**Kick-off: four-wheel skid-steer robot platform**

Site security firms and university field groups ask us for a small outdoor robot that patrols yards and carries instruments. It is to be a four-wheel skid-steer platform, driven by an operator over the customer's existing 2.4 GHz wireless network or following satellite waypoints by itself. We plan 100 a year.

What it must do:
- Carry 30 kg on its deck at up to 10 km/h on firm ground, and turn on the spot with that load on dry asphalt.
- Run for two hours between charges at an average draw of 110 W, and charge without being opened.
- Climb short 15° banks with the payload, and 120 mm kerbs without it.
- Survive a level 900 mm fall from a tailgate, unloaded.
- Work in rain, dust and mud (IP54).
- Give the operator a live picture ahead, also after dark, and notice obstacles 3 m in front.
- Stop by itself within 3 m on level ground, from full speed with the payload, if its control fails.

Limits: 650 mm long, 600 mm wide and 300 mm high, so that it fits the boot of an estate car, and 25 kg ready to run, so that one person can lift it in.

Cost: aim for 4,500 euros to build, with no more than 15,000 euros of tooling for the whole product.

We are a small machine builder. We weld, mill, turn, saw, print and work sheet metal in house. Our regular suppliers cast, forge, extrude, mould plastics and rubber, thermoform, cut gears, coat, heat-treat and assemble circuit boards, and we buy catalogue parts freely.

# The design

**What turning on the spot asks of the wheels**

Skid steering drags every tyre sideways, and that sets the drive. I budget 20.5 kg ready to run, so 50.5 kg loaded and 124 N on each wheel. At a friction of 0.8 a tyre can push 99 N. With the axles 315 mm apart and the wheels 450 mm apart, the part of it that the motor supplies is 99 × 157.5/√(157.5² + 225²) = 57 N. At a radius of 132.5 mm that is 7.5 N m.

Using the full 650 mm of length would put the axles 385 mm apart and raise this to 8.5 N m. I keep 315 mm, which leaves 50 mm between the tyres of a side.

**Four motors or two**

Two motors with a chain along each side would save two gearmotors. Each would then need 15 N m, and the chains bring sprockets and tensioners into the space that the battery needs. I take one bought gearmotor per wheel: 24 V, 80 W, two planetary stages with 18.8:1 in all, 230 rpm, 1.32 N m rated and 9.8 N m peak.

- Peak pull is 4 × 9.8/0.1325 = 296 N. A 15° bank with payload asks 128 N plus rolling resistance.
- Continuous pull is only 40 N. Firm ground at 5% rolling resistance takes 25 N, so banks, soft grass and turns are short-time work. A thermistor on each motor watches them.

The motors lie crosswise. Mount, gearbox, can and encoder reach 154 mm in from the wall's outer face, so a body 320 mm wide leaves 12 mm between the two motors of an axle.

**A fall that must not reach the gearbox**

The fall brings 20.5 × 9.81 × 0.9 = 181 J, or 45 J a wheel. A pneumatic tyre that gives about 35 mm turns this into a peak of 2 × 45/0.035 = 2.6 kN. A solid tyre giving 10 mm would pass on 9 kN, so I choose 4.10-4 pneumatic tyres, 265 mm across.

A wheel straight on the gearbox's 10 mm shaft fails: even 20 mm out, 2,600 × 20/98 is 530 MPa before the keyway weakens it, beyond plain carbon steel. Each wheel therefore gets its own axle in two 6004 bearings, centred 40 mm apart in a flanged housing. The wheel's middle is 29 mm outside the outer bearing, which takes 2.6 × 69/40 = 4.5 kN against 5 kN static. The axle is hardened stainless 420. Its 15 mm hub seat bends at about 110 MPa at the collar and 125 MPa where the keyway starts, in bar that yields at 600.

A bronze Oldham sleeve joins gearbox and axle and takes up 0.5 mm of offset. A gearmotor comes out inward with its mount, by four screws, while wheel and seals stay on.

**Kerbs and the shape of the body**

The nose lies inside the tyre's outline seen from the side, so the tyre meets a kerb first. With the rear tyres against a 120 mm kerb, its edge is 62 mm below the line of the axles, and the screw heads under the belly are 44 mm below it. The belly does not ground.

**Walls that carry, sheets that cover**

Each housing puts 2.6 kN × 65 mm = 169 N m into its wall. A welded tub of thin sheet would need a backing plate at every wheel, and its bores cut after welding. A cast tub needs a pattern and the same machining. I mill two 10 mm walls from 6061 plate, pocketed to a 2.5 mm web, and tie them with five sawn and milled bars. The bores for a side's two housings and the threads along the skin's edge then lie in one piece.

The skin is 5052 sheet, laser cut, bent except for the floor, and powder coated: 2.5 mm for floor and end panels, 2 mm for the covers. A thermoformed lid would need a tool of its own.

**Where the tooling money goes**

The rim is the one piece that earns a mould: 800 halves a year, with dish, ribs and tyre seat. Inner and outer halves are identical, so one tool in PA6-GF30 makes both. They bolt to a turned 7075 hub inside the tyre. Housings, mounts, spacers and couplings are turned, the couplings with milled flats and slots, without special tooling beyond drill jigs and broaches.

**Keeping weather out**

The covers drop straight onto 3 mm foam, and metal stops hold it at 2 mm. Where the covers meet, a strip welded under the rear one is screwed to the roof bar, and the front cover hides those screws. Each housing has a lip seal and an O-ring outside its screws. The frame's seams take sealant, and a membrane breather in each wall evens out the pressure.

**Energy, wiring and stopping**

Two hours at 110 W is 220 Wh. Cells worn to 80% must still give that, so the pack needs 220/0.8 = 275 Wh. Lead-acid at 35 Wh/kg would weigh 7.9 kg and take the robot past 25 kg. A six-cell lithium polymer pack of 22.2 V and 10 Ah would fall 53 Wh short; one of 12.5 Ah holds 277 Wh in 1.7 kg. It lies low behind the front motors, under the front cover's seven screws.

Four motors at peak draw 64 A, allowed for 10 s; the pack gives 100 A at peak. One dual driver serves each side, on a heat sink bolted to the floor. Battery leads are 4 mm² and motor leads 1.5 mm². Clips hold the harness to the walls, and no cable crosses a moving joint.

If control fails, relays take the motors off their drivers and put each across 1.5 ohm. If only the radio drops out, the robot ramps down and holds its wheels by their encoders.

An operator's latching stop button plugs into the tail socket. With that unplugged the body would carry no emergency stop, so a second latching button is fixed on the tail, in series with the socket. Either one drops the same relays.

**Seeing and being reached**

Camera, scanner and two headlights sit in the nose, the first two behind a clear window. The satellite receiver looks up through the deck. The antenna, charging socket, key switch, start button, stop button and handle are on the tail.

**Order of assembly**

1. Join walls and bars.
2. Press the bearings onto each axle, with loose spacers between them, slide it into its housing, clip and seal it, then bolt the housings and motor mounts to the walls.
3. Add the equipped floor, plug in the leads of the drivers and rear motors, then add the electronics tray on rubber mounts.
4. Add nose and tail panels, the rest of the harness and the battery.
5. Fit the rear cover, the front cover and last the wheels.

To change a rear motor, the tray is lifted first.

**Check against the brief**

The model that follows has none of the changes still asked for here; all of them hold up its release.

- Size: met, 580 × 542 × 265 mm over the tyres; the handle stays inside.
- Mass: the parts add up to an estimated 23.1 kg, over my budget but under 25. Turning then asks 7.9 N m, still below peak. To be weighed; all changes still asked for here must fit into the 1.9 kg left.
- Payload and turning: met at a friction of 0.8 with the payload's centre midway between the axles, turns as short-time work. Asphalt that grips at 1.0 would ask 9.9 N m, more than the peak; if trials on dry asphalt show such grip, the gearmotors must be stronger. Whether the 2 mm covers bear 30 kg, above all round the receiver's opening, is to be worked out. Centred on the flat deck, about 110 mm behind the midpoint between the axles, the payload puts some 180 N on each rear wheel; turning with it there is to be tested.
- Speed: met at the pack's nominal voltage, 10.6 km/h at 230 × 22.2/24 = 213 rpm. A nearly empty pack, at 19.8 V, brings it down to about 9.5, to be tested. That misses 10: unless the buyer lets the speed sag late in a charge, the motors need a faster winding.
- Two hours: to be tested. Cells worn to 80% still hold 277 × 0.8 = 222 Wh against 220, which leaves no reserve for cold on top; if a cold run falls short, the pack must grow. The 110 W must also cover the current that will hold the brakes open.
- Charging: met, through the tail socket.
- 15° bank: met for pull, some 160 N with rolling resistance against 296; how long the motors stand it is to be tested. How high a load centred on the flat deck may stand before the robot tips backward is to be worked out.
- 120 mm kerb: clearance met, climbing missed at a crawl: once the front wheels are up, the edge carries some 200 N and asks 100 × 0.132 = 13 N m of each rear motor, against 9.8. Does a run-up, still to be tested, satisfy the buyer? If not, the running gear must be laid out anew. Stronger gearmotors alone would let the rear tyres slip, since the front wheels keep only some 20 N and can't press them against the edge.
- 900 mm fall: to be tested. At 23.1 kg a level landing brings each outer bearing to about 4.7 kN of its 5, and at 25 kg, which the changes may reach, to 4.9; the test must be made at that weight. More than 2.9 kN on one wheel, as when a corner lands first, overloads it.
- IP54: to be tested, as is the heat in a closed body without a fan.
- Picture and obstacles: missed for whatever is lower than the scanner's beam, 167 mm above the ground. The scanner is rated for 4 m; its range through the window and the view after dark are to be tested. A second sensor, aimed at the ground ahead, must find what lies lower; its type and place are to be worked out.
- Waypoints: missed when cargo covers the receiver, as a load centred on the flat deck does. Receiver and inertial unit are fitted, but the receiver must move to a folding mast, whose height, place, hinge and cable are to be worked out. Route following is to be tested.
- Network: 2.4 GHz is met, but the hull shades the low rear antenna from ahead. Range is to be tested.
- Stopping in 3 m: estimated at 2.4 m on the resistors, to be tested. For a lost radio link it isn't shown: delay and ramp must be set to keep within 3 m too.
- 100 a year: the chosen processes suit it, but whether our machines have the hours for 200 walls and 400 housings a year is to be worked out.
- Cost and tooling: not costed; both must be, against 4,500 and 15,000 euros, before release. Bought gearmotors, bent sheet and a single mould serve it.

One danger remains. There is no holding brake, so switched off or stopped by a stop button on a slope the robot rolls, with its nose uphill toward whoever pressed the one on the tail; it must be parked on the level or across the slope. Each motor must get a spring-applied brake, sized for the loaded bank, that closes only once the resistors have stopped the robot, as both together would overload the gears; it may widen the body, and 58 mm are left for that.

design.py (build123d, millimetres) builds the pieces and their assembly, and ends with product, the parts list, where each made piece names the folder of its shop programs. Its other words: bodies: what moves as one, the first standing still; joins: how the copies of a body hold; joints: a tree, each at 0 in the pose drawn; holds_by: the pair that keeps a setting, or hand, or load; couples: gears, screws, belts and cables; rolls: how it runs on the floor; cables: drawn only; order: each copy with the way it comes from, and how far; show: about six seconds of the product at work; along: threaded on before the wire is fixed; carries: the load of its use; yearly: how many are made in a year; spec: the ratings, loads, sizes and flows of such a product; drives: what moves each axis; tools: tool points with their payload; unit: two parts of one bought reducer or screw. Part 1 of 4:

FILE: design.py
"""Four-wheel skid-steer outdoor platform: a sealed aluminium body with one planetary gearmotor to each wheel.

x points forward, y to the robot's left, z up. Frame and skin pieces share the body's datum, on the floor between the
wheels, so that one outline serves them all. Wheel-joint pieces lie on their own z axis, which points out from the side wall.
"""

import math

from build123d import *


UP = (Align.CENTER, Align.CENTER, Align.MIN)
DOWN = (Align.CENTER, Align.CENTER, Align.MAX)
SIDES = (-1, 1)
PITCH = {3: 0.5, 4: 0.7, 5: 0.8, 6: 1, 10: 1.5}  # ISO metric coarse threads
CLEAR = {3: 3.4, 4: 4.5, 5: 5.5, 6: 6.6}  # ISO 273 medium clearance holes
CLINCH_HOLE = {3: 4.2, 4: 5.4}  # for self-clinching nuts and standoffs
LEAD = 0.5  # lead-in chamfer of bores, spigots and shaft ends


def on_circle(diameter, count, start=0):
    return [(diameter / 2 * math.cos(math.radians(start + 360 * k / count)), diameter / 2 * math.sin(math.radians(start + 360 * k / count))) for k in range(count)]


def corners(long, wide, about=(0, 0)):
    return [(about[0] + i * long / 2, about[1] + j * wide / 2) for i in SIDES for j in SIDES]


def inset(outline, depths):
    """The corners of a counter-clockwise outline whose sides have each moved in by their own depth."""
    sides = []
    for a, b, depth in zip(outline, outline[1:] + outline[:1], depths):
        way = (Vector(b) - Vector(a)).normalized()
        sides.append((Vector(a) + Vector(-way.Y, way.X) * depth, way))
    meets = [p + u * ((q - p).cross(v).Z / u.cross(v).Z) for (p, u), (q, v) in zip(sides[-1:] + sides, sides)]
    return [(m.X, m.Y) for m in meets]


# Stance
TYRE_D, TYRE_W = 265, 92
WHEELBASE, TRACK = 315, 450
AXLE_Z = TYRE_D / 2
AXLES_X = (WHEELBASE / 2, -WHEELBASE / 2)

# Body
BODY_W = 320
NOSE_X, TAIL_X, CREASE_X = 252, -244, 20
BELLY_Z, DECK_Z = 91, 234
SLOPE = 7  # the front cover falls toward the nose
BEVEL, CHIN = 10, 8  # at both upper ends, and under the nose
NOSE_Z = DECK_Z - (NOSE_X - BEVEL - CREASE_X) * math.tan(math.radians(SLOPE))
SKIN, SKIN_R = 2.5, 4  # floor and end panels: thickness, inner bend radius
COVER, COVER_R = 2, 2
EDGE_BREAK = 0.3  # on the outer edges of floor, panels and covers, before coating
FOAM, FOAM_FITTED = 3, 2  # soft closed-cell gaskets, free and squeezed; those of the covers are self-adhesive
COVER_STOP, WIDE_STOP, STOP_BORE = 6, 8, 4.3  # spacers in the gaskets, so that screws clamp metal
STOP_GRIP = 0.2  # their holes are so much smaller
SEAM = 1  # least gap between two sheets that butt: 0.16 goes to their coats, and up to 0.5 to the scatter of their bends
HULL = [(TAIL_X, BELLY_Z), (NOSE_X, BELLY_Z), (NOSE_X, NOSE_Z - BEVEL), (NOSE_X - BEVEL, NOSE_Z), (CREASE_X, DECK_Z), (TAIL_X + BEVEL, DECK_Z), (TAIL_X, DECK_Z - BEVEL)]
FRAME = inset(HULL, [SKIN, SKIN, COVER, COVER + FOAM_FITTED, COVER + FOAM_FITTED, COVER, SKIN])
CHIN_EDGES = [(NOSE_X - CHIN, BELLY_Z), (NOSE_X, BELLY_Z + CHIN)]
WALL_OUTLINE = [FRAME[0], *inset([HULL[0], *CHIN_EDGES, HULL[2]], [SKIN] * 4)[1:3], *FRAME[2:]]
FLOOR_Z, FRAME_TOP = BELLY_Z + SKIN, DECK_Z - COVER - FOAM_FITTED
FRONT_X, REAR_X = NOSE_X - SKIN, TAIL_X + SKIN  # inner faces of the panels
SLOPED = Plane((CREASE_X, 0, DECK_Z), x_dir=(1, 0, 0)).rotated((0, SLOPE, 0))  # the front cover's outer face
DECK = Plane.XY.offset(DECK_Z)
FRONT_BEVEL = Plane((NOSE_X - BEVEL / 2, 0, NOSE_Z - BEVEL / 2), x_dir=(1, 0, -1), z_dir=(1, 0, 1))
REAR_BEVEL = Plane((TAIL_X + BEVEL / 2, 0, DECK_Z - BEVEL / 2), x_dir=(1, 0, 1), z_dir=(-1, 0, 1))
FRONT = Plane((NOSE_X, 0, 0), x_dir=(0, 1, 0), z_dir=(1, 0, 0))  # points on it are (y, z)
REAR = Plane((TAIL_X, 0, 0), x_dir=(0, -1, 0), z_dir=(-1, 0, 0))  # seen from behind: (to the right, z)
BELLY = Plane((0, 0, BELLY_Z), x_dir=(1, 0, 0), z_dir=(0, 0, -1))
FLANK = Plane((0, -BODY_W / 2, 0), x_dir=(1, 0, 0), z_dir=(0, -1, 0))  # the right wall's outer face: (x, z)


def frame_z(x):
    """Height of the frame's top edge."""
    return FRAME_TOP - max(x - FRAME[4][0], 0) * math.tan(math.radians(SLOPE))


def sunk(plane, points, depth=0):
    """Planes at points of a face, so deep under it."""
    return [plane.offset(-depth).shift_origin(plane.from_local_coords((*p, -depth))) for p in points]


# Frame
WALL, WALL_WEB, WALL_RIM, WALL_CORNER_R = 10, 2.5, 8, 4.5
INNER_W = BODY_W - 2 * WALL
EDGE_Y = (BODY_W - WALL) / 2  # the line of screws along each wall
THREAD_DEPTH, LONG_THREAD_DEPTH = 9.5, 11.5  # blind M4 threads in walls and bars
POCKET_R, POCKET_LOW, POCKET_MID = 6, 108, 168  # corner radius, foot of the lower row, rib between the rows
LOWER_POCKETS = [(-233, -197, 157), (-118, -44, 164), (-36, 36, 164), (44, 118, 164), (197, 234, 164)]  # from x, to x, top
UPPER_POCKETS = [(-216, -111, WALL_RIM), (-99, -4, WALL_RIM), (4, 60, 18), (68, 124, WALL_RIM), (136, 224, WALL_RIM)]  # from x, to x, rim above
POCKETS = [[(a, POCKET_LOW), (b, POCKET_LOW), (b, top), (a, top)] for a, b, top in LOWER_POCKETS]
POCKETS += [[(a, POCKET_MID + WALL_RIM / 2), (b, POCKET_MID + WALL_RIM / 2), (b, frame_z(b) - rim), (a, frame_z(a) - rim)] for a, b, rim in UPPER_POCKETS]
UNDER_FLANGE = 30  # each end panel wraps so far under the belly
SILLS_X = (NOSE_X - UNDER_FLANGE, TAIL_X + UNDER_FLANGE)
SILL_W, SILL_H, SILL_ROWS, SILL_SCREWS_Y, SILL_THREAD_DEPTH = 25, 12, 13, (-125, 0, 125), 8.6
HEADER_W, HEADER_STOCK = 20, 25
FRONT_HEADER_Z, REAR_HEADER_Z = 183, FRAME_TOP - HEADER_W  # their undersides
FRONT_HEADER_X, REAR_HEADER_X = FRONT_X - HEADER_W, REAR_X + HEADER_W
FRONT_HEADER_ENDS = [(FRONT_HEADER_X + 5, FRONT_HEADER_Z + up) for up in (4.5, 14.5)]
REAR_HEADER_ENDS = [(REAR_HEADER_X - 5, REAR_HEADER_Z + up) for up in (4.5, 14.5)]
ROOF_ENDS = [(25, 223)]
FRAME_SCREWS = FRONT_HEADER_ENDS + REAR_HEADER_ENDS + ROOF_ENDS + [(x + s * SILL_ROWS / 2, FLOOR_Z + SILL_H / 2) for x in SILLS_X for s in SIDES]
FRAME_SINK_D = 9  # for ISO 10642 M4
ROOF_X0, ROOF_W, ROOF_H = -3, 50, 12  # the bar under the covers' seam
ROOF_UNDER = FRAME_TOP - ROOF_H
ROOF_POCKET_X, ROOF_POCKET, ROOF_POCKET_DEPTH = 11, (20, 264), 8
DOWEL_D, DOWEL_L, DOWEL_OUT, DOWEL_PLAY, DOWEL_PRESS = 4, 14, 5, 0.05, 0.03  # ISO 2338
DOWELS = [(15, 223), (35, 223)]
VENT_AT, VENT_THREAD, VENT_L, VENT_HEAD, VENT_NUT_H = (-160, 203), 12, 10, 17, 3  # a breather in each wall, sheltered by the rear tyre

# P-clips on the walls' ribs, which carry the harness past battery and motors
CLIP_D, CLIP_W, CLIP_T, CLIP_HOLE, CLIP_REACH, CLIP_END, CLIP_THREAD_DEPTH = 10, 10, 1.2, 4.4, 13, 18, 6
LOOM_X, LOOM_Y, LOOM_Z = (-105, 0, 64, 130), INNER_W / 2 - CLIP_D / 2 - CLIP_T, 186
CLIP_SCREWS = [(x, LOOM_Z + CLIP_REACH) for x in LOOM_X]

# Skin screws, as points on their faces
FLOOR_X, FLOOR_L = sum(SILLS_X) / 2, SILLS_X[0] - SILLS_X[1] - SEAM
FLOOR_PITCH = 90
FLOOR_EDGE_SCREWS = [(FLOOR_X + k * FLOOR_PITCH, s * EDGE_Y) for k in range(-2, 3) for s in SIDES]
FLOOR_SCREWS = FLOOR_EDGE_SCREWS + [(x, y) for x in (SILLS_X[0] - SILL_ROWS / 2, SILLS_X[1] + SILL_ROWS / 2) for y in SILL_SCREWS_Y]
FRONT_UNDER_SCREWS = [(SILLS_X[0] + SILL_ROWS / 2, y) for y in SILL_SCREWS_Y]
REAR_UNDER_SCREWS = [(SILLS_X[1] - SILL_ROWS / 2, y) for y in SILL_SCREWS_Y]
FRONT_EDGE_SCREWS = [(s * EDGE_Y, 146) for s in SIDES]
REAR_EDGE_SCREWS = [(s * EDGE_Y, 160) for s in SIDES]
BEVEL_SCREWS = [(0, y) for y in (-EDGE_Y, 0, EDGE_Y)]
SLOPE_SCREWS = [(111, s * EDGE_Y) for s in SIDES]
DECK_SCREWS = [(-105, s * EDGE_Y) for s in SIDES]
SEAM_SCREWS = [(19, s * 76) for s in SIDES]  # countersunk, flush
SINK_D, SINK_HOLE, SEAM_THREAD_DEPTH = 6.8, 4, 5  # for ISO 10642 M3 in the 2 mm cover

# Both covers drop straight onto their gaskets. A strip under the rear cover's edge is screwed to the roof bar, and the front cover hides it;
# a rib keeps the front cover's edge straight beyond its two screws
STRIP_X0, STRIP_OUT, STRIP_GAP = 7, 11.5, 0.5  # its rear edge, its reach down the slope, and its room to each gasket
STRIP_SCREWS = [(6, y) for y in (-120, -40, 40, 120)]
COVER_RIB_AT, COVER_RIB_LEG, COVER_RIB_L = 46, 16, 290


def under_slope(along, depth):
    """A point so far down the front cover and so deep under its face, as (x, z)."""
    point = SLOPED.from_local_coords((along, 0, -depth))
    return point.X, point.Z


# Bent sheets: one face of each as a path in x and z; the metal lies to its left
PANEL_DROP = COVER * math.sin(math.radians(45)) + SEAM  # a panel ends one seam under the inner corner of the cover's square-cut lip
FRONT_PANEL_PATH = [(SILLS_X[0] + SEAM / 2, BELLY_Z), *CHIN_EDGES, (NOSE_X, NOSE_Z - BEVEL - PANEL_DROP)]
REAR_PANEL_PATH = [(TAIL_X, DECK_Z - BEVEL - PANEL_DROP), HULL[0], (SILLS_X[1] - SEAM / 2, BELLY_Z)]
FRONT_COVER_PATH = HULL[2:5]
REAR_COVER_PATH = [(under_slope(0, COVER)[0] - SEAM, DECK_Z), *HULL[5:7]]  # one seam behind the lower corner of the front cover's edge
STRIP_PATH = [under_slope(STRIP_OUT, COVER), (CREASE_X - COVER * math.tan(math.radians(SLOPE / 2)), DECK_Z - COVER), (STRIP_X0, DECK_Z - COVER)]
COVER_RIB_PATH = [under_slope(COVER_RIB_AT, COVER + COVER_RIB_LEG), under_slope(COVER_RIB_AT, COVER), under_slope(COVER_RIB_AT - COVER_RIB_LEG, COVER)]

# Nose
LIGHTS = [(-87, 170), (-87, 140)]
LIGHT_BEZEL, LIGHT_THREAD = 23, 20
LIGHT_L, LIGHT_THREAD_L, LIGHT_NUT_H, LIGHT_ROOM = 24, 14, 4, 29
EYE_Z, CAMERA_Y, CAMERA_OPENING = 167, -42, 29
SLOT_Y, SLOT_L, SLOT_H = 36, 114, 28
WINDOW_SCREW_Y = 103
WINDOW_TOP_SCREWS = [(k * WINDOW_SCREW_Y, 187) for k in (-1, 0, 1)]
WINDOW_LOW_SCREWS = [(-WINDOW_SCREW_Y, 123), (0, 137), (WINDOW_SCREW_Y, 123)]
WINDOW_W, WINDOW_H, WINDOW_Z, WINDOW_T, WINDOW_R = 224, 77, 154.5, 3, 4
WINDOW_HOLE = WIDE_STOP + 0.5  # the window floats on its spacers, and may grow with heat
WINDOW_BACK = FRONT_X - FOAM_FITTED - WINDOW_T
REBATE_Z = WINDOW_Z + WINDOW_H / 2 + 0.5
SHELF, SHELF_Z, SHELF_X0, SHELF_FLANGE_Z, SHELF_TAB_Z, SHELF_TAB_W = 2, 109, 188, 128, 143, 18
SHELF_PATH = [(SHELF_X0, SHELF_Z), (WINDOW_BACK, SHELF_Z), (WINDOW_BACK, SHELF_TAB_Z)]
EYE_UP = EYE_Z - SHELF_Z - SHELF  # lens and scan plane above the shelf
CAMERA_X, CAMERA_SIZE, CAMERA_FEET = 223, (34, 46, 70), [(0, -15), (0, 15)]
SCANNER_X, SCANNER_BASE, SCANNER_H, SCANNER_FEET = 215, (50, 50, 41), 70, [(-17, -17), (17, 17)]
SHELF_SCREWS = [(CAMERA_X + x, CAMERA_Y + y) for x, y in CAMERA_FEET] + [(SCANNER_X + x, SLOT_Y + y) for x, y in SCANNER_FEET]

# Tail, seen from behind
RUBBER, RUBBER_FITTED = 1, 0.8  # flat rubber gaskets, free and squeezed
SWITCH_AT, SWITCH_NECK, SWITCH_FLANGE, SWITCH_HOLES = (112, 193), 22, 33, corners(24, 24)
SWITCH_FACE = -SKIN - RUBBER_FITTED
KEY_PIN_Z, KEY_ENTRY = -3, 45  # the key goes in so far turned back
SWITCH_STUD, SWITCH_TAB = 7.5, 10.5  # main and auxiliary contact, either side of the axis
BUTTON_AT, BUTTON_BEZEL, BUTTON_THREAD, BUTTON_TRAVEL = (68, 193), 18, 16, 2.5
STOP_BUTTON_AT, STOP_COLLAR, STOP_HEAD, STOP_TRAVEL = (-40, 193), 36, 29, 4  # emergency stop, with the start button's thread
SOCKET_AT, SOCKET_D, SOCKET_FLANGE, SOCKET_HOLES = (-117, 193), 19, 30, 23
ANTENNA_AT, SMA_THREAD, SMA_FLANGE = (-90, 108), 6.35, 9  # RP-SMA, 1/4-36
HANDLE_Z, HANDLE_CENTRES, HANDLE_OUT, HANDLE_W = 128, 132, 45, 22
HANDLE_LEG, HANDLE_GRIP, HANDLE_FOOT, HANDLE_BORE, HANDLE_WASHER_T = 20, 11, 7, 11, 1.6
SWITCH_SCREWS = [(SWITCH_AT[0] + u, SWITCH_AT[1] + v) for u, v in SWITCH_HOLES]
SOCKET_SCREWS = corners(SOCKET_HOLES, SOCKET_HOLES, SOCKET_AT)
HANDLE_SCREWS = [(s * HANDLE_CENTRES / 2, HANDLE_Z) for s in SIDES]
PANEL_STUDS = [(u, REAR_HEADER_Z + 5) for u, _ in HANDLE_SCREWS]  # they lead the handle's pull into the rear header
PANEL_PLAY = 0.3  # a barrel in its panel hole

# Top plate and navigation sensors; points are about the middle of the round opening.
# The plate lies flat on the deck and seals nothing: the receiver's shoulder squeezes a foam ring against the underside of the cover, and the hangers set the squeeze
GPS_X, GPS_OPENING = -110, 54
PLATE_AHEAD, PLATE_L, PLATE_W, PLATE_T, PLATE_R = 10, 92, 120, 4, 5
PLATE_SCREWS = corners(74, 100, (PLATE_AHEAD, 0))
HANGER_SCREWS = corners(20, 78)
GPS_D, GPS_DOME, GPS_CROWN = 70, GPS_OPENING - 0.6, 2.8  # its crown above the cover's underside
HANGER_L, HANGER_THREAD_L = 16, 7  # tapped blind from both ends
BLIND_NUT_HOLE, BLIND_NUT_D, BLIND_NUT_L, BLIND_NUT_THREAD_L = 6.35, 5.2, 10.2, 7.1  # closed clinch nuts under the plate's screws
CARRIER, CARRIER_HEAD, CARRIER_TONGUE = 2, (32, 90), (100, 44)
IMU_X, IMU_SIZE, IMU_FEET = 52, (28, 36, 11), [(0, -12), (0, 12)]
CARRIER_SCREWS = HANGER_SCREWS + [(0, 0)] + [(IMU_X + x, y) for x, y in IMU_FEET]

# Wheel joint: z = 0 is the wall's outer face
WHEEL_MID = (TRACK - BODY_W) / 2
BEARING_BORE, BEARING_D, BEARING_W, BEARING_SPAN = 20, 42, 12, 40  # 6004-2RS, 5 kN static; the outer one takes 4.7 kN in a 900 mm drop
JOURNAL_D = BEARING_BORE + 0.01  # m5; the outer rings slide into H7
CIRCLIP_Z = -WALL  # both circlips bear on the inner bearing
BEARINGS_Z = (CIRCLIP_Z, CIRCLIP_Z + BEARING_SPAN)
SHOULDER_Z = BEARINGS_Z[1] + BEARING_W
BORE_CLIP_GROOVE, BORE_CLIP_SLOT, BORE_CLIP_T = 44.5, 1.85, 1.75  # DIN 472 42 x 1.75
SHAFT_CLIP_GROOVE, SHAFT_CLIP_SLOT, SHAFT_CLIP_T = 19, 1.3, 1.2  # DIN 471 20 x 1.2
COLLAR_D, SEAL_D, SEAL_W = 25, 35, 7  # DIN 3760 25 x 35 x 7, flush with the nose; it runs on the axle's collar, which no bearing passes
SPIGOT_D, SPIGOT_L, SPIGOT_PLAY = 50, 15, 0.05
FLANGE_D, FLANGE_T, NOSE_D, NOSE_BEVEL, HOUSING_L = 78, 7, 50, 4, 50
HOUSING_BOLTS, MOUNT_BOLTS = on_circle(60, 4, 45), corners(56, 22)  # each into threads of its own in the wall
CLOCK_AT, CLOCK_OUT, CLOCK_HOLE = (0, 30), 3, 4.2  # one dowel through the wall clocks housing and mount
ORING_D, ORING_CORD, ORING_GROOVE_W, ORING_GROOVE_DEPTH = 68, 2, 2.7, 1.5  # outside the screws
BONDED_SEAL = (5.7, 9, 1)  # under their heads
SPACER_L = BEARING_SPAN - BEARING_W
OUTER_SPACER, INNER_SPACER = (41.9, 37), (25, 20.2)  # diameter and bore
MOUNT_D, MOUNT_FLANGE, MOUNT_NECK, MOUNT_T, MOUNT_FLOOR = 70, 13, 46, 24, 14
GEAR_FACE = -WALL - MOUNT_T
AXLE_BORE, AXLE_BORE_DEPTH = 11, 40
HUB_Z, HUB_BORE, HUB_PLAY, HUB_D, HUB_DISC_D, HUB_DISC_T = 51, 15, 0.04, 26, 66, 5
HUB_SEAT_L, HUB_BORE_DEPTH, HUB_HOLE = 16, 16.5, 12  # the bore is stepped, so that a wheel goes on one way only
AXLE_THREAD, AXLE_RELIEF, AXLE_RELIEF_W, AXLE_END = 10, 7.8, 3, 86  # the nut takes 35 N m
HUB_KEY, HUB_KEY_L, HUB_KEY_DEPTH, HUB_KEYWAY, HUB_KEY_Z = 5, 12, 3, 9.8, 59  # DIN 6885
MOTOR_KEY, MOTOR_KEY_L, MOTOR_KEY_DEPTH, MOTOR_KEYWAY, MOTOR_KEY_Z = 3, 12, 1.8, 6.4, 8.5  # DIN 6885

# Oldham coupling: a greased sleeve slides one way on the gearbox's dog and the other way on the axle's tang, and takes up 0.5 of offset
DOG_D, DOG_L, DOG_FLATS, DOG_Z, DOG_PLAY = 20, 12, 14, 2.5, 0.02  # DOG_Z from the gearbox's face
TANG_Z, TANG_W, TANG_L = -17, 8, 4
SLEEVE_D, SLEEVE_JAW, SLEEVE_PLAY, SLEEVE_FLOAT = 24, 7, 0.06, 0.25
SLEEVE_Z = GEAR_FACE + DOG_Z + DOG_L + SLEEVE_FLOAT - SLEEVE_JAW
SLEEVE_L = TANG_Z + TANG_L - SLEEVE_FLOAT - SLEEVE_Z
DOG_SCREW = Plane((-DOG_D / 2, 0, DOG_L / 2), z_dir=(-1, 0, 0))  # opposite the key

# Gearmotor: z = 0 is the gearbox's face
MOTOR_D, GEAR_L, CAN_L, ENCODER_L = 42, 39, 67, 14
PILOT_D, PILOT_H, SHAFT_D, SHAFT_L, ROTOR_SHAFT = 25, 2, 10, 20, 5
GEAR_BOLTS = on_circle(35, 4, 45)
MODULE, RING_TEETH, SUN_TEETH = 0.6, 60, (18, 18)  # first and second stage, 18.8:1; the gears are drawn at their pitch circles
STAGE_RATIOS = [1 + RING_TEETH / sun for sun in SUN_TEETH]
GEAR_FRONT, GEAR_BACK, CARRIER_T, PLANET_W = 10, 3, 4, 8.5
STAGES_Z = (-23, -10.2)  # upper faces of the first and the second carrier
CAN_END = -GEAR_L - CAN_L
CAN_WALL = 2  # it carries the magnets' flux
ENCODER_POLES, HALL_R = 4, 12
HALL_APART = 180 / ENCODER_POLES  # half a pole, so that the two signals are in quadrature
MOTOR_SOCKET_Z, ENCODER_SOCKET_Z, SOCKET_R, THERMISTOR_Z = CAN_END + 8, CAN_END - 7, 27, CAN_END + 26

# Rim half and tyre: z = 0 is the wheel's middle
BEAD_D, RIM_W, RIM_D, RIM_WALL = 100, 60, 120, 3.5  # 4 inch rim
DISH_D, DISH_FLOOR_D, DISH_STEP_Z = 92, 64, 22.5
BOSS_D, BOSS_BORE, BOSS_Z = 36, 30, 11
RIM_RIBS, RIB_T, RIB_TOP = 5, 2.6, 31
RIM_BOLTS = on_circle(51, RIM_RIBS)
GATE_FLAT = 0.6  # on the flange's edge, opposite the valve: it sinks the gate's vestige clear of the tyre
BED_D, BED_BORE = 99.2, 93.6  # the halves' skirts meet in the middle, and give the tube a closed bed
CROTCH = (DISH_D / 2 + 0.5, DISH_STEP_Z - 3)  # where skirt and cone part
# TR87 valve, bent 90 deg, with the 7.7 mm Schrader thread. It stands parallel to the axle, outside the screws and midway between two ribs,
# so that the outer half goes straight on over it; a chuck sits on it above the rim's face
VALVE_R, VALVE_HOLE, BED_HOLE = 39, 11.5, 10  # the inner half's hole drains the hollow under the bed
STEM_D, STEM_BEND, STEM_FOOT, VALVE_CAP, VALVE_TOP = 7.7, 5, (9.5, 5), (10, 10), 42  # foot and cap as diameter and length
STEM_ROOT_R = BEAD_D / 2 + 0.5 - STEM_FOOT[1]
WEB_Z = HUB_DISC_T / 2 + RIM_WALL
TREAD_PITCHES, TREAD_DEPTH = 14, 7
CROSS_LUG = [(0, 9), (-10, 21), (-20, 15), (-9, 0), (-20, -15), (-10, -21), (0, -9), (10, -21), (20, -15), (9, 0), (20, 15), (10, 21)]  # footprints, as (round the tyre, across it)
CENTRE_LUG = [(-13, 0), (-4, -12), (4, -12), (13, 0), (4, 12), (-4, 12)]
POINTED_LUG = [(0, 19), (7, 28), (10, 29), (10, 48), (-10, 48), (-10, 29), (-7, 28)]
BLUNT_LUG = [(-4, 19), (4, 19), (10.5, 26), (10.5, 33), (8, 36), (8, 48), (-8, 48), (-8, 36), (-10.5, 33), (-10.5, 26)]
WHEEL_TURNS = {"front right": 13, "front left": 40, "rear right": -22, "rear left": 5}  # where each valve stands

# On the floor
BATTERY_X, BATTERY_SIZE = 85, (65, 165, 73)
THIN = 1.5  # cradle and tray
PAD, PAD_SQUEEZE, PAD_L = 3, 1, 160
CRADLE_W, CRADLE_H, CRADLE_L = 69, 30, 216
STRAP_T, STRAP_W, STRAP_PITCH, STRAP_HOLES = 3, 18, 42, 198
STRAP_SPAN, STRAP_H = BATTERY_SIZE[1] + 1, BATTERY_SIZE[2] + 2 * PAD - PAD_SQUEEZE
CRADLE_PATH = [(-CRADLE_W / 2, CRADLE_H), (-CRADLE_W / 2, 0), (CRADLE_W / 2, 0), (CRADLE_W / 2, CRADLE_H)]
STRAP_PATH = [(-CRADLE_L / 2, 0), (-STRAP_SPAN / 2, 0), (-STRAP_SPAN / 2, STRAP_H), (STRAP_SPAN / 2, STRAP_H), (STRAP_SPAN / 2, 0), (CRADLE_L / 2, 0)]
BATTERY_Z = FLOOR_Z + THIN + PAD
FOOT = 3  # thickness of the sinks and units that floor studs hold
DRIVERS = [(-68, -62, 180), (-68, 62, 0)]  # x, y, turn: right and left
SINK_L, SINK_R, SINK_STUDS, SINK_PAD, SINK_H = 124, 5, (112, 50), (50, 46), 6
GAP_PAD = 2.5
FUSE_AT, LOGIC_FUSE_AT, RELAY_AT, RESISTOR_AT, BUS_AT = (85, -128), (19, -131), (16, -78), (40, -78), (16, 0)
FUSE_EARS, LOGIC_FUSE_EARS, RELAY_EARS, BUS_EARS = [(-31, 0), (31, 0)], [(-19, 0), (19, 0)], [(0, -22), (0, 22)], [(0, -34), (0, 34)]
FUSE_HOLDER, LOGIC_HOLDER, RESISTOR_SIZE = (46, 18, 26), (24, 14, 20), (14, 28, 14)
MAXI_FUSE, MINI_FUSE = ((29, 9, 21), (8, 0.8, 12), 17), ((11, 4, 9), (2.8, 0.8, 7.5), 8.1)  # ISO 8820-3 E and F: body, blade, blades' pitch
PACK_SOCKET_Z, THERMISTOR_PLUG, THERMISTOR_PLUG_IN = 41, (5.7, 9, 4.1), 5  # XT90 in the pack's right end, two-way JST XH in its left
CHARGE_AT, CHARGE_POST_L = (80, 129), 12
BUS_SCREWS = {pole: [(x, y) for y in (-19.5, -6.5, 6.5, 19.5)] for pole, x in (("plus", -7), ("minus", 7))}
NUT_STUDS = [p for x, y, _ in DRIVERS for p in corners(*SINK_STUDS, (x, y))]
NUT_STUDS += [(x + u, y + v) for (x, y), ears in ((FUSE_AT, FUSE_EARS), (LOGIC_FUSE_AT, LOGIC_FUSE_EARS), (RELAY_AT, RELAY_EARS), (RESISTOR_AT, RELAY_EARS), (BUS_AT, BUS_EARS)) for u, v in ears]
STRAP_STUDS = corners(STRAP_PITCH, STRAP_HOLES, (BATTERY_X, 0))

# Electronics tray; points are about its middle
TRAY_X, TRAY_L, TRAY_W, TRAY_LIP = -105, 198, 260, 10
TRAY_MOUNTS, POST_L, BUFFER_D, BUFFER_H = corners(174, 242), 55, 15, 15
TRAY_Z = FLOOR_Z + POST_L + BUFFER_H
TRAY_PATH = [(-TRAY_L / 2 + THIN, -TRAY_LIP), (-TRAY_L / 2 + THIN, 0), (TRAY_L / 2 - THIN, 0), (TRAY_L / 2 - THIN, -TRAY_LIP)]
POSTS = [(TRAY_X + x, y) for x, y in TRAY_MOUNTS]
FLOOR_STUDS = NUT_STUDS + POSTS
GROMMET_AT, GROMMET_HOLE = (-10, 0), 20
CONTROLLER_AT, POWER_AT, ROUTER_AT, NETWORK_AT = (48, 0), (-46, -66), (-47, 66), (45, 94)
ROUTER_SIZE, NETWORK_SIZE = (76, 90, 20), (60, 40, 16)
ROUTER_FEET, NETWORK_FEET = corners(62, 76), [(-22, 0), (22, 0)]
ROUTER_PORTS = {"camera": (26, 32), "network": (26, 12), "supply": (10, -34), "antenna": (-28, 22)}
NETWORK_PORTS = {"router": (-18, 4), "controller": (2, -12), "scanner": (20, 4)}
PORT_H = 9
UNIT_SCREWS = [(x + u, y + v) for (x, y), feet in ((ROUTER_AT, ROUTER_FEET), (NETWORK_AT, NETWORK_FEET)) for u, v in feet]

# Boards, and their sockets as (kind, x, y, turn)
PCB, PCB_R, PCB_HOLE, PCB_MARGIN, STANDOFF_L = 1.6, 3, 3.2, 5, 8
DRIVER_SIZE, CONTROLLER_SIZE, POWER_SIZE, CHARGE_SIZE = (100, 106), (80, 120), (84, 92), (64, 36)
XH_PITCH, PH_PITCH = 2.5, 2  # JST XH and PH
PH_WAYS = {"PH2": 2, "PH3": 3, "PH4": 4}  # a bare number of ways is an XH
XT_PINS = {"XT30": (5, 1.8), "XT60": (7.2, 4.5)}  # pitch and hole of the AMASS sockets
PLUG_H = {"XT30": 14, "XT60": 19, "XH": 10, **dict.fromkeys(PH_WAYS, 8)}  # mated
DRIVER_SOCKETS = {"J1": ("XT60", 0, -30, 0), "J2": ("XT30", 43, 0, 90), "J3": ("XT30", -43, 0, 270), "J4": (10, 0, 31, 0)}  # supply, two motors, control
CONTROLLER_SOCKETS = {
    "J1": (6, 0, -53, 0),  # power board
    "J2": (6, 33, -38, 90), "J3": (6, 33, 38, 90), "J4": (6, -33, -38, 270), "J5": (6, -33, 38, 270),  # encoders and thermistors
    "J6": (10, 33, -14.4, 90), "J7": (10, 33, 14.4, 90),  # drivers
    "J8": (4, -33, 12, 270), "J9": (4, -33, -12, 270), "J10": (4, 0, 53, 180),  # satellite receiver, inertial unit, network module
    "J11": (2, -16, 53, 180),  # stop loop
}
POWER_SOCKETS = {  # each takes a plug of its own; only camera and scanner share one, with the same pins
    "J1": (3, -35, -22, 90), "J2": (6, 35, 18, 90), "J3": ("PH2", 35, -6, 90), "J4": ("PH4", -35, 8, 270),  # supply, controller, relay coil, start button
    "J5": (5, 22, -39, 0), "J6": (2, 35, -22, 90), "J7": (2, 4, -39, 0), "J8": ("PH3", 8, 39, 180),  # headlights, camera, scanner, router
}
CHARGE_SOCKETS = {"J1": (3, -14, -12, 0), "J2": (4, -12, 12, 180), "J3": (2, 15, -12, 0)}  # pack, charging socket, thermistor


def board_holes(size, about=(0, 0)):
    return corners(size[0] - 2 * PCB_MARGIN, size[1] - 2 * PCB_MARGIN, about)


TRAY_STANDOFFS = board_holes(CONTROLLER_SIZE, CONTROLLER_AT) + board_holes(POWER_SIZE, POWER_AT)
CHARGE_STUDS = board_holes(CHARGE_SIZE, CHARGE_AT)

# Blind M4 threads in the edges of the right wall, and in the bars
WALL_THREADS = [
    seat
    for plane, points, depth in (
        (BELLY, FLOOR_EDGE_SCREWS, SKIN), (FRONT, FRONT_EDGE_SCREWS, SKIN), (REAR, REAR_EDGE_SCREWS, SKIN), (FRONT_BEVEL, BEVEL_SCREWS, COVER),
        (REAR_BEVEL, BEVEL_SCREWS, COVER), (SLOPED, SLOPE_SCREWS, COVER + FOAM_FITTED), (DECK, DECK_SCREWS, COVER + FOAM_FITTED),
    )
    for seat in sunk(plane, points, depth)
    if seat.origin.Y < -INNER_W / 2
]


def bar_ends(points):
    return [Plane((x, s * INNER_W / 2, z), z_dir=(0, s, 0)) for x, z in points for s in SIDES]


SILL_ENDS = bar_ends([(s * SILL_ROWS / 2, SILL_H / 2) for s in SIDES])
SILL_THREADS = [Plane((s * SILL_ROWS / 2, y, 0), z_dir=(0, 0, -1)) for s in SIDES for y in SILL_SCREWS_Y]


# Features that several pieces share


def turned(*points):
    """Half section of a round piece, as (radius, z)."""
    with BuildSketch(Plane.XZ) as section:
        Polygon(*points, align=None)
    return section.sketch


def bent(path, thickness, radius):
    """Section of a bent sheet, in x and z."""
    ways = [(Vector(b) - Vector(a)).normalized() for a, b in zip(path, path[1:])]
    lefts = [Vector(-w.Y, w.X) for w in ways]
    back = [Vector(p) + (m + n) * (thickness / (1 + m.dot(n))) for p, m, n in zip(path, lefts[:1] + lefts, lefts + lefts[-1:])]
    with BuildSketch(Plane.XZ) as section:
        Polygon(*path, *[(p.X, p.Y) for p in reversed(back)], align=None)
        for k in range(1, len(path) - 1):
            outer, inner = (path[k], back[k]) if ways[k - 1].cross(ways[k]).Z > 0 else (back[k], path[k])
            fillet(section.vertices().sort_by_distance(outer)[0], radius + thickness)
            fillet(section.vertices().sort_by_distance(inner)[0], radius)
    return section.sketch


def holes(seats, diameter, depth):
    """Cuts plain holes down from each seat."""
    with Locations(*seats):
        Cylinder(diameter / 2, depth, align=DOWN, mode=Mode.SUBTRACT)


def drilled(seats, diameter, depth):
    """Cuts blind holes that end in the drill's point."""
    point = diameter / 2 / math.tan(math.radians(59))
    with Locations(*seats):
        add(Solid.revolve(turned((0, 0), (0, -depth - point), (diameter / 2, -depth), (diameter / 2, 0)).face(), 360, Axis.Z), mode=Mode.SUBTRACT)


def drill_depth(thread, depth):
    return depth + 2 * PITCH[thread]


def tapped(seats, thread, depth):
    """Cuts blind threads, with the tap drill's hole beyond them."""
    holes(seats, thread, depth)
    drilled(seats, thread - PITCH[thread], drill_depth(thread, depth))


def block(at, size, mode=Mode.ADD):
    """A box that stands on a point."""
    with Locations(at):
        Box(*size, align=UP, mode=mode)


def post(at, diameter, height, mode=Mode.ADD):
    """A cylinder that stands on a point."""
    with Locations(at):
        Cylinder(diameter / 2, height, align=UP, mode=mode)


# Frame


def make_right_wall():
    with BuildPart() as wall:
        with BuildSketch(FLANK) as outline:
            Polygon(*WALL_OUTLINE, align=None)
            fillet(outline.vertices().sort_by(Axis.Y)[:3], WALL_CORNER_R)
        extrude(amount=-WALL)
        with BuildSketch(FLANK.offset(-WALL)) as pockets:
            for pocket in POCKETS:
                Polygon(*pocket, align=None)
            fillet(pockets.vertices(), POCKET_R)
        extrude(amount=WALL - WALL_WEB, mode=Mode.SUBTRACT)
        axles = [(x, AXLE_Z) for x in AXLES_X]
        holes(sunk(FLANK, axles), SPIGOT_D, WALL)
        with BuildSketch(*sunk(FLANK, axles)):
            Circle(ORING_D / 2 + ORING_GROOVE_W)
            Circle(ORING_D / 2, mode=Mode.SUBTRACT)
        extrude(amount=-ORING_GROOVE_DEPTH, mode=Mode.SUBTRACT)
        with Locations(*sunk(FLANK, axles)):
            Cone(SPIGOT_D / 2, SPIGOT_D / 2 + LEAD, LEAD, align=DOWN, mode=Mode.SUBTRACT)
        for points, diameter in ((HOUSING_BOLTS, 5), (MOUNT_BOLTS, 4), ([CLOCK_AT], DOWEL_D - DOWEL_PRESS)):
            holes(sunk(FLANK, [(x + u, z + v) for x, z in axles for u, v in points]), diameter, WALL)
        holes(sunk(FLANK, [VENT_AT]), VENT_THREAD + PANEL_PLAY, WALL)
        with Locations(*sunk(FLANK, FRAME_SCREWS)):
            CounterSinkHole(CLEAR[4] / 2, FRAME_SINK_D / 2, depth=WALL, counter_sink_angle=90)
        tapped([seat.reverse() for seat in sunk(FLANK, CLIP_SCREWS, WALL)], 4, CLIP_THREAD_DEPTH)
        drilled([seat.reverse() for seat in sunk(FLANK, DOWELS, WALL)], DOWEL_D + DOWEL_PLAY, DOWEL_OUT + 1.5)
        tapped(WALL_THREADS, 4, THREAD_DEPTH)
    return wall.part


def make_left_wall():
    with BuildPart() as wall:
        mirror(make_right_wall(), about=Plane.XZ)
    return wall.part


def make_sill():
    with BuildPart() as sill:
        Box(SILL_W, INNER_W, SILL_H, align=UP)
        tapped(SILL_THREADS, 4, SILL_THREAD_DEPTH)
        tapped(SILL_ENDS, 4, LONG_THREAD_DEPTH)
    return sill.part


def make_front_header():
    with BuildPart() as header:
        with BuildSketch(Plane.XZ):
            Polygon((FRONT_HEADER_X, FRONT_HEADER_Z), (WINDOW_BACK, FRONT_HEADER_Z), (WINDOW_BACK, REBATE_Z), (FRONT_X, REBATE_Z), FRAME[2], FRAME[3], (FRONT_HEADER_X, frame_z(FRONT_HEADER_X)), align=None)
        extrude(amount=INNER_W / 2, both=True)
        tapped(sunk(FRONT, WINDOW_TOP_SCREWS, NOSE_X - WINDOW_BACK) + bar_ends(FRONT_HEADER_ENDS), 4, LONG_THREAD_DEPTH)
        tapped([FRONT_BEVEL.offset(-COVER)], 4, THREAD_DEPTH)
    return header.part


def make_rear_header():
    with BuildPart() as header:
        with BuildSketch(Plane.XZ):
            Polygon((REAR_X, REAR_HEADER_Z), (REAR_HEADER_X, REAR_HEADER_Z), (REAR_HEADER_X, FRAME_TOP), FRAME[5], FRAME[6], align=None)
        extrude(amount=INNER_W / 2, both=True)
        tapped(bar_ends(REAR_HEADER_ENDS), 4, LONG_THREAD_DEPTH)
        tapped([REAR_BEVEL.offset(-COVER)], 4, THREAD_DEPTH)
        holes(sunk(REAR, PANEL_STUDS, SKIN), CLEAR[4], HEADER_W)
    return header.part


def make_roof_bar():
    end = ROOF_X0 + ROOF_W
    with BuildPart() as bar:
        with BuildSketch(Plane.XZ):
            Polygon((ROOF_X0, ROOF_UNDER), (end, ROOF_UNDER), (end, frame_z(end)), FRAME[4], (ROOF_X0, FRAME_TOP), align=None)
        extrude(amount=INNER_W / 2, both=True)
        with BuildSketch(Plane.XY.offset(ROOF_UNDER)):
            with Locations((ROOF_POCKET_X, 0)):
                RectangleRounded(*ROOF_POCKET, POCKET_R + 1)
        extrude(amount=ROOF_POCKET_DEPTH, mode=Mode.SUBTRACT)
        tapped(sunk(SLOPED, SEAM_SCREWS + STRIP_SCREWS, COVER + FOAM_FITTED), 3, SEAM_THREAD_DEPTH)
        tapped(bar_ends(ROOF_ENDS), 4, LONG_THREAD_DEPTH)
        drilled(bar_ends(DOWELS), DOWEL_D - DOWEL_PRESS, DOWEL_L - DOWEL_OUT + 1.5)
    return bar.part


# Skin


def make_floor_pan():
    with BuildPart() as floor:
        with BuildSketch():
            with Locations((FLOOR_X, 0)):
                Rectangle(FLOOR_L, BODY_W)
            with Locations(*FLOOR_SCREWS):
                Circle(CLEAR[4] / 2, mode=Mode.SUBTRACT)
            with Locations(*FLOOR_STUDS, *STRAP_STUDS):
                Circle(4 / 2, mode=Mode.SUBTRACT)
            with Locations(*CHARGE_STUDS):
                Circle(3 / 2, mode=Mode.SUBTRACT)
        extrude(amount=SKIN)
    return floor.part


def nose_openings():
    """What camera and scanner look through, as (y, z)."""
    with BuildSketch() as openings:
        with Locations((CAMERA_Y, EYE_Z)):
            Circle(CAMERA_OPENING / 2)
        with Locations((SLOT_Y, EYE_Z)):
            SlotOverall(SLOT_L, SLOT_H)
    return openings.sketch


def make_front_panel():
    with BuildPart() as panel:
        extrude(bent(FRONT_PANEL_PATH, SKIN, SKIN_R), amount=BODY_W / 2, both=True)
        with BuildSketch(FRONT):
            add(nose_openings())
        extrude(amount=-SKIN, mode=Mode.SUBTRACT)
        holes(sunk(FRONT, LIGHTS), LIGHT_THREAD + PANEL_PLAY, SKIN)
        holes(sunk(FRONT, FRONT_EDGE_SCREWS + WINDOW_TOP_SCREWS + WINDOW_LOW_SCREWS) + sunk(BELLY, FRONT_UNDER_SCREWS), CLEAR[4], SKIN)
    return panel.part


def make_rear_panel():
    with BuildPart() as panel:
        extrude(bent(REAR_PANEL_PATH, SKIN, SKIN_R), amount=BODY_W / 2, both=True)
        for at, barrel in ((SWITCH_AT, SWITCH_NECK), (BUTTON_AT, BUTTON_THREAD), (STOP_BUTTON_AT, BUTTON_THREAD), (SOCKET_AT, SOCKET_D), (ANTENNA_AT, SMA_THREAD)):
            holes(sunk(REAR, [at]), barrel + PANEL_PLAY, SKIN)
        holes(sunk(REAR, REAR_EDGE_SCREWS + SWITCH_SCREWS) + sunk(BELLY, REAR_UNDER_SCREWS), CLEAR[4], SKIN)
        holes(sunk(REAR, SOCKET_SCREWS), CLINCH_HOLE[3], SKIN)
        holes(sunk(REAR, HANDLE_SCREWS), CLEAR[6], SKIN)
        holes(sunk(REAR, PANEL_STUDS), 4, SKIN)
    return panel.part


def make_front_cover():
    with BuildPart() as cover:
        extrude(bent(FRONT_COVER_PATH, COVER, COVER_R), amount=BODY_W / 2, both=True)
        holes(sunk(SLOPED, SLOPE_SCREWS) + sunk(FRONT_BEVEL, BEVEL_SCREWS), CLEAR[4], COVER)
        with Locations(*sunk(SLOPED, SEAM_SCREWS)):
            CounterSinkHole(SINK_HOLE / 2, SINK_D / 2, depth=COVER, counter_sink_angle=90)
    return cover.part


def make_rear_cover():
    with BuildPart() as cover:
        extrude(bent(REAR_COVER_PATH, COVER, COVER_R), amount=BODY_W / 2, both=True)
        holes(sunk(DECK, DECK_SCREWS) + sunk(REAR_BEVEL, BEVEL_SCREWS), CLEAR[4], COVER)
        holes(sunk(DECK, [(GPS_X + x, y) for x, y in PLATE_SCREWS]), BLIND_NUT_HOLE, COVER)
        holes(sunk(DECK, [(GPS_X + x, y) for x, y in HANGER_SCREWS]), CLEAR[3], COVER)
        holes(sunk(DECK, [(GPS_X, 0)]), GPS_OPENING, COVER)
    return cover.part


def make_seam_strip():
    with BuildPart() as strip:
        extrude(bent(STRIP_PATH, FOAM_FITTED, COVER_R), amount=BODY_W / 2, both=True)
        with Locations(*sunk(SLOPED, STRIP_SCREWS, COVER)):
            CounterSinkHole(SINK_HOLE / 2, SINK_D / 2, depth=FOAM_FITTED, counter_sink_angle=90)
    return strip.part


def make_cover_rib():
    with BuildPart() as rib:
        extrude(bent(COVER_RIB_PATH, COVER, COVER_R), amount=COVER_RIB_L / 2, both=True)
    return rib.part


def cover_gasket(outer, inner, screws):
    """A foam frame; outer and inner are its edges along x."""
    with BuildPart() as gasket:
        with BuildSketch():
            with Locations((sum(outer) / 2, 0)):
                Rectangle(outer[1] - outer[0], BODY_W)
            with Locations((sum(inner) / 2, 0)):
                RectangleRounded(inner[1] - inner[0], INNER_W, 2, mode=Mode.SUBTRACT)
            with Locations(*screws):
                Circle((COVER_STOP - STOP_GRIP) / 2, mode=Mode.SUBTRACT)
        extrude(amount=FOAM)
    return gasket.part


def make_front_gasket():
    run = math.cos(math.radians(SLOPE))
    return cover_gasket((STRIP_OUT + STRIP_GAP, (FRAME[3][0] - 2 - CREASE_X) / run), ((ROOF_X0 + ROOF_W - CREASE_X) / run, (FRONT_HEADER_X - CREASE_X) / run), SLOPE_SCREWS + SEAM_SCREWS)

def make_rear_gasket():
    return cover_gasket((FRAME[5][0] + 2, STRIP_X0 - STRIP_GAP), (REAR_HEADER_X, ROOF_X0), DECK_SCREWS)


def window_outline(hole):
    """With room for the spacers and for the headlights' nuts."""
    with BuildSketch() as outline:
        with Locations((0, WINDOW_Z)):
            RectangleRounded(WINDOW_W, WINDOW_H, WINDOW_R)
        with Locations((Vector(LIGHTS[0]) + Vector(LIGHTS[1])) / 2):
            SlotCenterToCenter(math.dist(*LIGHTS), LIGHT_ROOM, rotation=90, mode=Mode.SUBTRACT)
        with Locations(*WINDOW_TOP_SCREWS, *WINDOW_LOW_SCREWS):
            Circle(hole / 2, mode=Mode.SUBTRACT)
    return outline.sketch


def make_window():
    with BuildPart() as window:
        extrude(window_outline(WINDOW_HOLE), amount=WINDOW_T)
    return window.part


def make_window_gasket():
    with BuildPart() as gasket:
        with BuildSketch():
            add(window_outline(WIDE_STOP - STOP_GRIP))
            add(nose_openings(), mode=Mode.SUBTRACT)
        extrude(amount=FOAM)
    return gasket.part


def switch_flange():
    with BuildSketch() as flange:
        RectangleRounded(SWITCH_FLANGE, SWITCH_FLANGE, 4)
    return flange.sketch


def socket_flange():
    with BuildSketch() as flange:
        RectangleRounded(SOCKET_FLANGE, SOCKET_FLANGE, 3)
        with Locations(*corners(SOCKET_HOLES, SOCKET_HOLES)):
            Circle(CLEAR[3] / 2, mode=Mode.SUBTRACT)
    return flange.sketch


def make_switch_gasket():
    with BuildPart() as gasket:
        extrude(switch_flange(), amount=RUBBER)
        holes([(0, 0, RUBBER)], SWITCH_NECK + PANEL_PLAY, RUBBER)
        holes(sunk(Plane.XY.offset(RUBBER), SWITCH_HOLES), CLEAR[4], RUBBER)
    return gasket.part


def make_socket_gasket():
    with BuildPart() as gasket:
        extrude(socket_flange(), amount=RUBBER)
        holes([(0, 0, RUBBER)], SOCKET_D + PANEL_PLAY, RUBBER)
    return gasket.part


def make_top_plate():
    with BuildPart() as plate:
        with BuildSketch():
            with Locations((PLATE_AHEAD, 0)):
                RectangleRounded(PLATE_L, PLATE_W, PLATE_R)
            Circle(GPS_OPENING / 2, mode=Mode.SUBTRACT)
            with Locations(*PLATE_SCREWS):
                Circle(CLEAR[4] / 2, mode=Mode.SUBTRACT)
        extrude(amount=PLATE_T)
        with Locations(*sunk(Plane.XY.offset(PLATE_T), HANGER_SCREWS)):
            CounterSinkHole(CLEAR[3] / 2, SINK_D / 2, counter_sink_angle=90)
    return plate.part


def make_plate_gasket():
    with BuildPart() as gasket:  # under the plate's opening, round the receiver's dome
        with BuildSketch():
            Circle(GPS_D / 2)
            Circle(GPS_DOME / 2, mode=Mode.SUBTRACT)
        extrude(amount=FOAM)
    return gasket.part


# Brackets inside the body


def make_navigation_carrier():
    with BuildPart() as carrier:
        with BuildSketch() as outline:
            Rectangle(*CARRIER_HEAD)
            with Locations((IMU_X + IMU_SIZE[0] / 2 + 4, 0)):
                Rectangle(*CARRIER_TONGUE, align=(Align.MAX, Align.CENTER))
            fillet(outline.vertices(), 4)
            with Locations(*CARRIER_SCREWS):
                Circle(CLEAR[3] / 2, mode=Mode.SUBTRACT)
        extrude(amount=CARRIER)
    return carrier.part


def make_sensor_shelf():
    with BuildPart() as shelf:
        extrude(bent(SHELF_PATH, SHELF, SHELF), amount=WINDOW_W / 2, both=True)
        with BuildSketch(FRONT):
            with Locations((0, SHELF_FLANGE_Z)):
                Rectangle(WINDOW_W, WINDOW_H, align=(Align.CENTER, Align.MIN))
            with Locations((0, SHELF_TAB_Z)):
                RectangleRounded(SHELF_TAB_W, WINDOW_H, 3, align=(Align.CENTER, Align.MAX), mode=Mode.SUBTRACT)
        extrude(amount=WINDOW_BACK - SHELF - NOSE_X, mode=Mode.SUBTRACT)
        holes(sunk(FRONT, WINDOW_LOW_SCREWS, NOSE_X - WINDOW_BACK), CLINCH_HOLE[4], SHELF)
        holes(sunk(Plane.XY.offset(SHELF_Z + SHELF), SHELF_SCREWS), CLEAR[3], SHELF)
    return shelf.part


def make_battery_cradle():
    with BuildPart() as cradle:
        extrude(bent(CRADLE_PATH, THIN, THIN), amount=CRADLE_L / 2, both=True)
        holes(sunk(Plane.XY.offset(THIN), corners(STRAP_PITCH, STRAP_HOLES)), CLEAR[4], THIN)
    return cradle.part


def make_battery_strap():
    with BuildPart() as strap:
        extrude(bent(STRAP_PATH, STRAP_T, STRAP_T), amount=STRAP_W / 2, both=True)
        holes([(s * STRAP_HOLES / 2, 0, STRAP_T) for s in SIDES], CLEAR[4], STRAP_T)
    return strap.part


def make_battery_pad():
    with BuildPart() as pad:
        with BuildSketch():
            RectangleRounded(BATTERY_SIZE[0] - 2, PAD_L, 4)
        extrude(amount=PAD)
    return pad.part


def make_electronics_tray():
    top = Plane.XY.offset(THIN)
    with BuildPart() as tray:
        extrude(bent(TRAY_PATH, THIN, THIN), amount=TRAY_W / 2, both=True)
        holes(sunk(top, TRAY_MOUNTS), CLEAR[4], THIN)
        holes(sunk(top, TRAY_STANDOFFS), CLINCH_HOLE[3], THIN)
        holes(sunk(top, UNIT_SCREWS), CLEAR[3], THIN)
        holes(sunk(top, [GROMMET_AT]), GROMMET_HOLE, THIN)
    return tray.part


def make_driver_heat_sink():
    with BuildPart() as sink:
        with BuildSketch():
            RectangleRounded(SINK_L, DRIVER_SIZE[1], SINK_R)
        extrude(amount=FOOT)
        with BuildSketch():
            RectangleRounded(*SINK_PAD, SINK_R)
        extrude(amount=SINK_H)
        holes(sunk(Plane.XY.offset(FOOT), corners(*SINK_STUDS)), CLEAR[4], FOOT)
        holes(sunk(Plane.XY.offset(FOOT), board_holes(DRIVER_SIZE)), CLINCH_HOLE[3], FOOT)
    return sink.part


def bare_board(size):
    with BuildPart() as board:
        with BuildSketch():
            RectangleRounded(*size, PCB_R)
            with Locations(*board_holes(size)):
                Circle(PCB_HOLE / 2, mode=Mode.SUBTRACT)
        extrude(amount=PCB)
    return board.part


def make_driver_board():
    with BuildPart() as board:
        add(bare_board(DRIVER_SIZE))
        for kind, x, y, turn in DRIVER_SOCKETS.values():
            if kind in XT_PINS:
                pitch, hole = XT_PINS[kind]
                holes([(x + u, y + v, PCB) for u, v in on_circle(pitch, 2, turn)], hole, PCB)
    return board.part


def make_controller_board():
    return bare_board(CONTROLLER_SIZE)


def make_power_board():
    return bare_board(POWER_SIZE)


def make_charge_board():
    return bare_board(CHARGE_SIZE)


# Wheel joint


def lead_in(part, rims, size=LEAD):
    """Chamfers the round edges given as (diameter, z)."""
    rounds = part.edges().filter_by(GeomType.CIRCLE)
    chamfer([e for e in rounds for d, z in rims if abs(2 * e.radius - d) < 0.01 and (e.arc_center - Vector(0, 0, z)).length < 0.01], size)


def make_bearing_housing():
    spigot = SPIGOT_D - SPIGOT_PLAY
    with BuildPart() as housing:
        post((0, 0, -SPIGOT_L), spigot, SPIGOT_L)
        post((0, 0, 0), FLANGE_D, FLANGE_T)
        post((0, 0, 0), NOSE_D, HOUSING_L)
        Hole(SEAL_D / 2)
        holes([(0, 0, SHOULDER_Z)], BEARING_D, SHOULDER_Z + SPIGOT_L)
        holes([(0, 0, CIRCLIP_Z)], BORE_CLIP_GROOVE, BORE_CLIP_SLOT)
        lead_in(housing, [(spigot, -SPIGOT_L), (BEARING_D, -SPIGOT_L), (FLANGE_D, 0), (FLANGE_D, FLANGE_T), (SEAL_D, HOUSING_L)])
        lead_in(housing, [(NOSE_D, HOUSING_L)], NOSE_BEVEL)
        holes(sunk(Plane.XY.offset(FLANGE_T), HOUSING_BOLTS), CLEAR[5], FLANGE_T)
        drilled([Plane((*CLOCK_AT, 0), z_dir=(0, 0, -1))], CLOCK_HOLE, CLOCK_OUT + 1)
    return housing.part


def make_motor_mount():
    top, register, back = Plane.XY.offset(MOUNT_T), PILOT_D + SPIGOT_PLAY, MOUNT_T - MOUNT_FLANGE
    with BuildPart() as mount:
        post((0, 0, 0), MOUNT_NECK, back)
        post((0, 0, back), MOUNT_D, MOUNT_FLANGE)
        holes([top], SPIGOT_D, MOUNT_T - MOUNT_FLOOR)
        Hole(register / 2)
        lead_in(mount, [(MOUNT_NECK, 0), (MOUNT_D, back), (MOUNT_D, MOUNT_T), (SPIGOT_D, MOUNT_T), (register, 0), (register, MOUNT_FLOOR)])
        holes(sunk(Plane.XY.offset(MOUNT_FLOOR), GEAR_BOLTS), CLEAR[4], MOUNT_FLOOR)
        holes(sunk(top, MOUNT_BOLTS), CLEAR[4], MOUNT_FLANGE)
        drilled(sunk(top, [CLOCK_AT]), CLOCK_HOLE, CLOCK_OUT + 1)
    return mount.part


def ring_spacer(diameter, bore):
    with BuildPart() as spacer:
        Cylinder(diameter / 2, SPACER_L, align=UP)
        Hole(bore / 2)
        lead_in(spacer, [(d, z) for d in (diameter, bore) for z in (0, SPACER_L)])
    return spacer.part


def make_bearing_spacer():
    return ring_spacer(*OUTER_SPACER)


def make_axle_spacer():
    """Between the inner rings; it is slid onto the axle in the open."""
    return ring_spacer(*INNER_SPACER)


def beside_flats(across, diameter, z, turn=0):
    """What two flats take off a round end; they face along y unless they are turned."""
    with BuildSketch(Plane.XY.offset(z)) as waste:
        Circle(diameter)
        Rectangle(3 * diameter, across, rotation=turn, mode=Mode.SUBTRACT)
    return waste.sketch


def make_axle():
    seat, thread_z = HUB_BORE - HUB_PLAY, HUB_Z + HUB_SEAT_L
    with BuildPart() as axle:
        post((0, 0, TANG_Z), JOURNAL_D, CIRCLIP_Z - SHAFT_CLIP_SLOT - TANG_Z)
        post((0, 0, CIRCLIP_Z - SHAFT_CLIP_SLOT), SHAFT_CLIP_GROOVE, SHAFT_CLIP_SLOT)
        post((0, 0, CIRCLIP_Z), JOURNAL_D, SHOULDER_Z - CIRCLIP_Z)
        post((0, 0, SHOULDER_Z), COLLAR_D, HUB_Z - SHOULDER_Z)
        post((0, 0, HUB_Z), seat, HUB_SEAT_L)
        post((0, 0, thread_z), AXLE_RELIEF, AXLE_RELIEF_W)
        post((0, 0, thread_z + AXLE_RELIEF_W), AXLE_THREAD, AXLE_END - thread_z - AXLE_RELIEF_W)
        drilled([Plane((0, 0, TANG_Z), z_dir=(0, 0, -1))], AXLE_BORE, AXLE_BORE_DEPTH)
        lead_in(axle, [(AXLE_BORE, TANG_Z), (seat, thread_z)])
        lead_in(axle, [(JOURNAL_D, TANG_Z), (COLLAR_D, HUB_Z), (AXLE_THREAD, AXLE_END)], 1)
        extrude(beside_flats(TANG_W, JOURNAL_D, TANG_Z, 90), amount=TANG_L, mode=Mode.SUBTRACT)
        with BuildSketch(Plane.YZ.offset(HUB_BORE / 2 - HUB_KEY_DEPTH)):
            with Locations((0, HUB_KEY_Z)):
                SlotOverall(HUB_KEY_L, HUB_KEY, rotation=90)
        extrude(amount=HUB_KEY, mode=Mode.SUBTRACT)
    return axle.part


def make_drive_dog():
    bore = SHAFT_D + DOG_PLAY
    with BuildPart() as dog:
        Cylinder(DOG_D / 2, DOG_L, align=UP)
        Hole(bore / 2)
        lead_in(dog, [(DOG_D, 0), (DOG_D, DOG_L), (bore, 0)])
        extrude(beside_flats(DOG_FLATS, DOG_D, DOG_L), amount=-SLEEVE_JAW, mode=Mode.SUBTRACT)
        block((MOTOR_KEYWAY / 2, 0, 0), (MOTOR_KEYWAY, MOTOR_KEY, DOG_L), Mode.SUBTRACT)
        holes([DOG_SCREW], 4, DOG_D / 2)
    return dog.part


def make_coupling_sleeve():
    with BuildPart() as sleeve:
        Cylinder(SLEEVE_D / 2, SLEEVE_L, align=UP)
        Hole(AXLE_BORE / 2)
        lead_in(sleeve, [(SLEEVE_D, 0), (SLEEVE_D, SLEEVE_L)])
        block((0, 0, 0), (2 * SLEEVE_D, DOG_FLATS + SLEEVE_PLAY, SLEEVE_JAW), Mode.SUBTRACT)
        block((0, 0, SLEEVE_L - TANG_L), (TANG_W + SLEEVE_PLAY, 2 * SLEEVE_D, TANG_L), Mode.SUBTRACT)
        mouths = sleeve.edges().filter_by(GeomType.LINE).group_by(Axis.Z)
        chamfer(mouths[0] + mouths[-1], LEAD)
    return sleeve.part
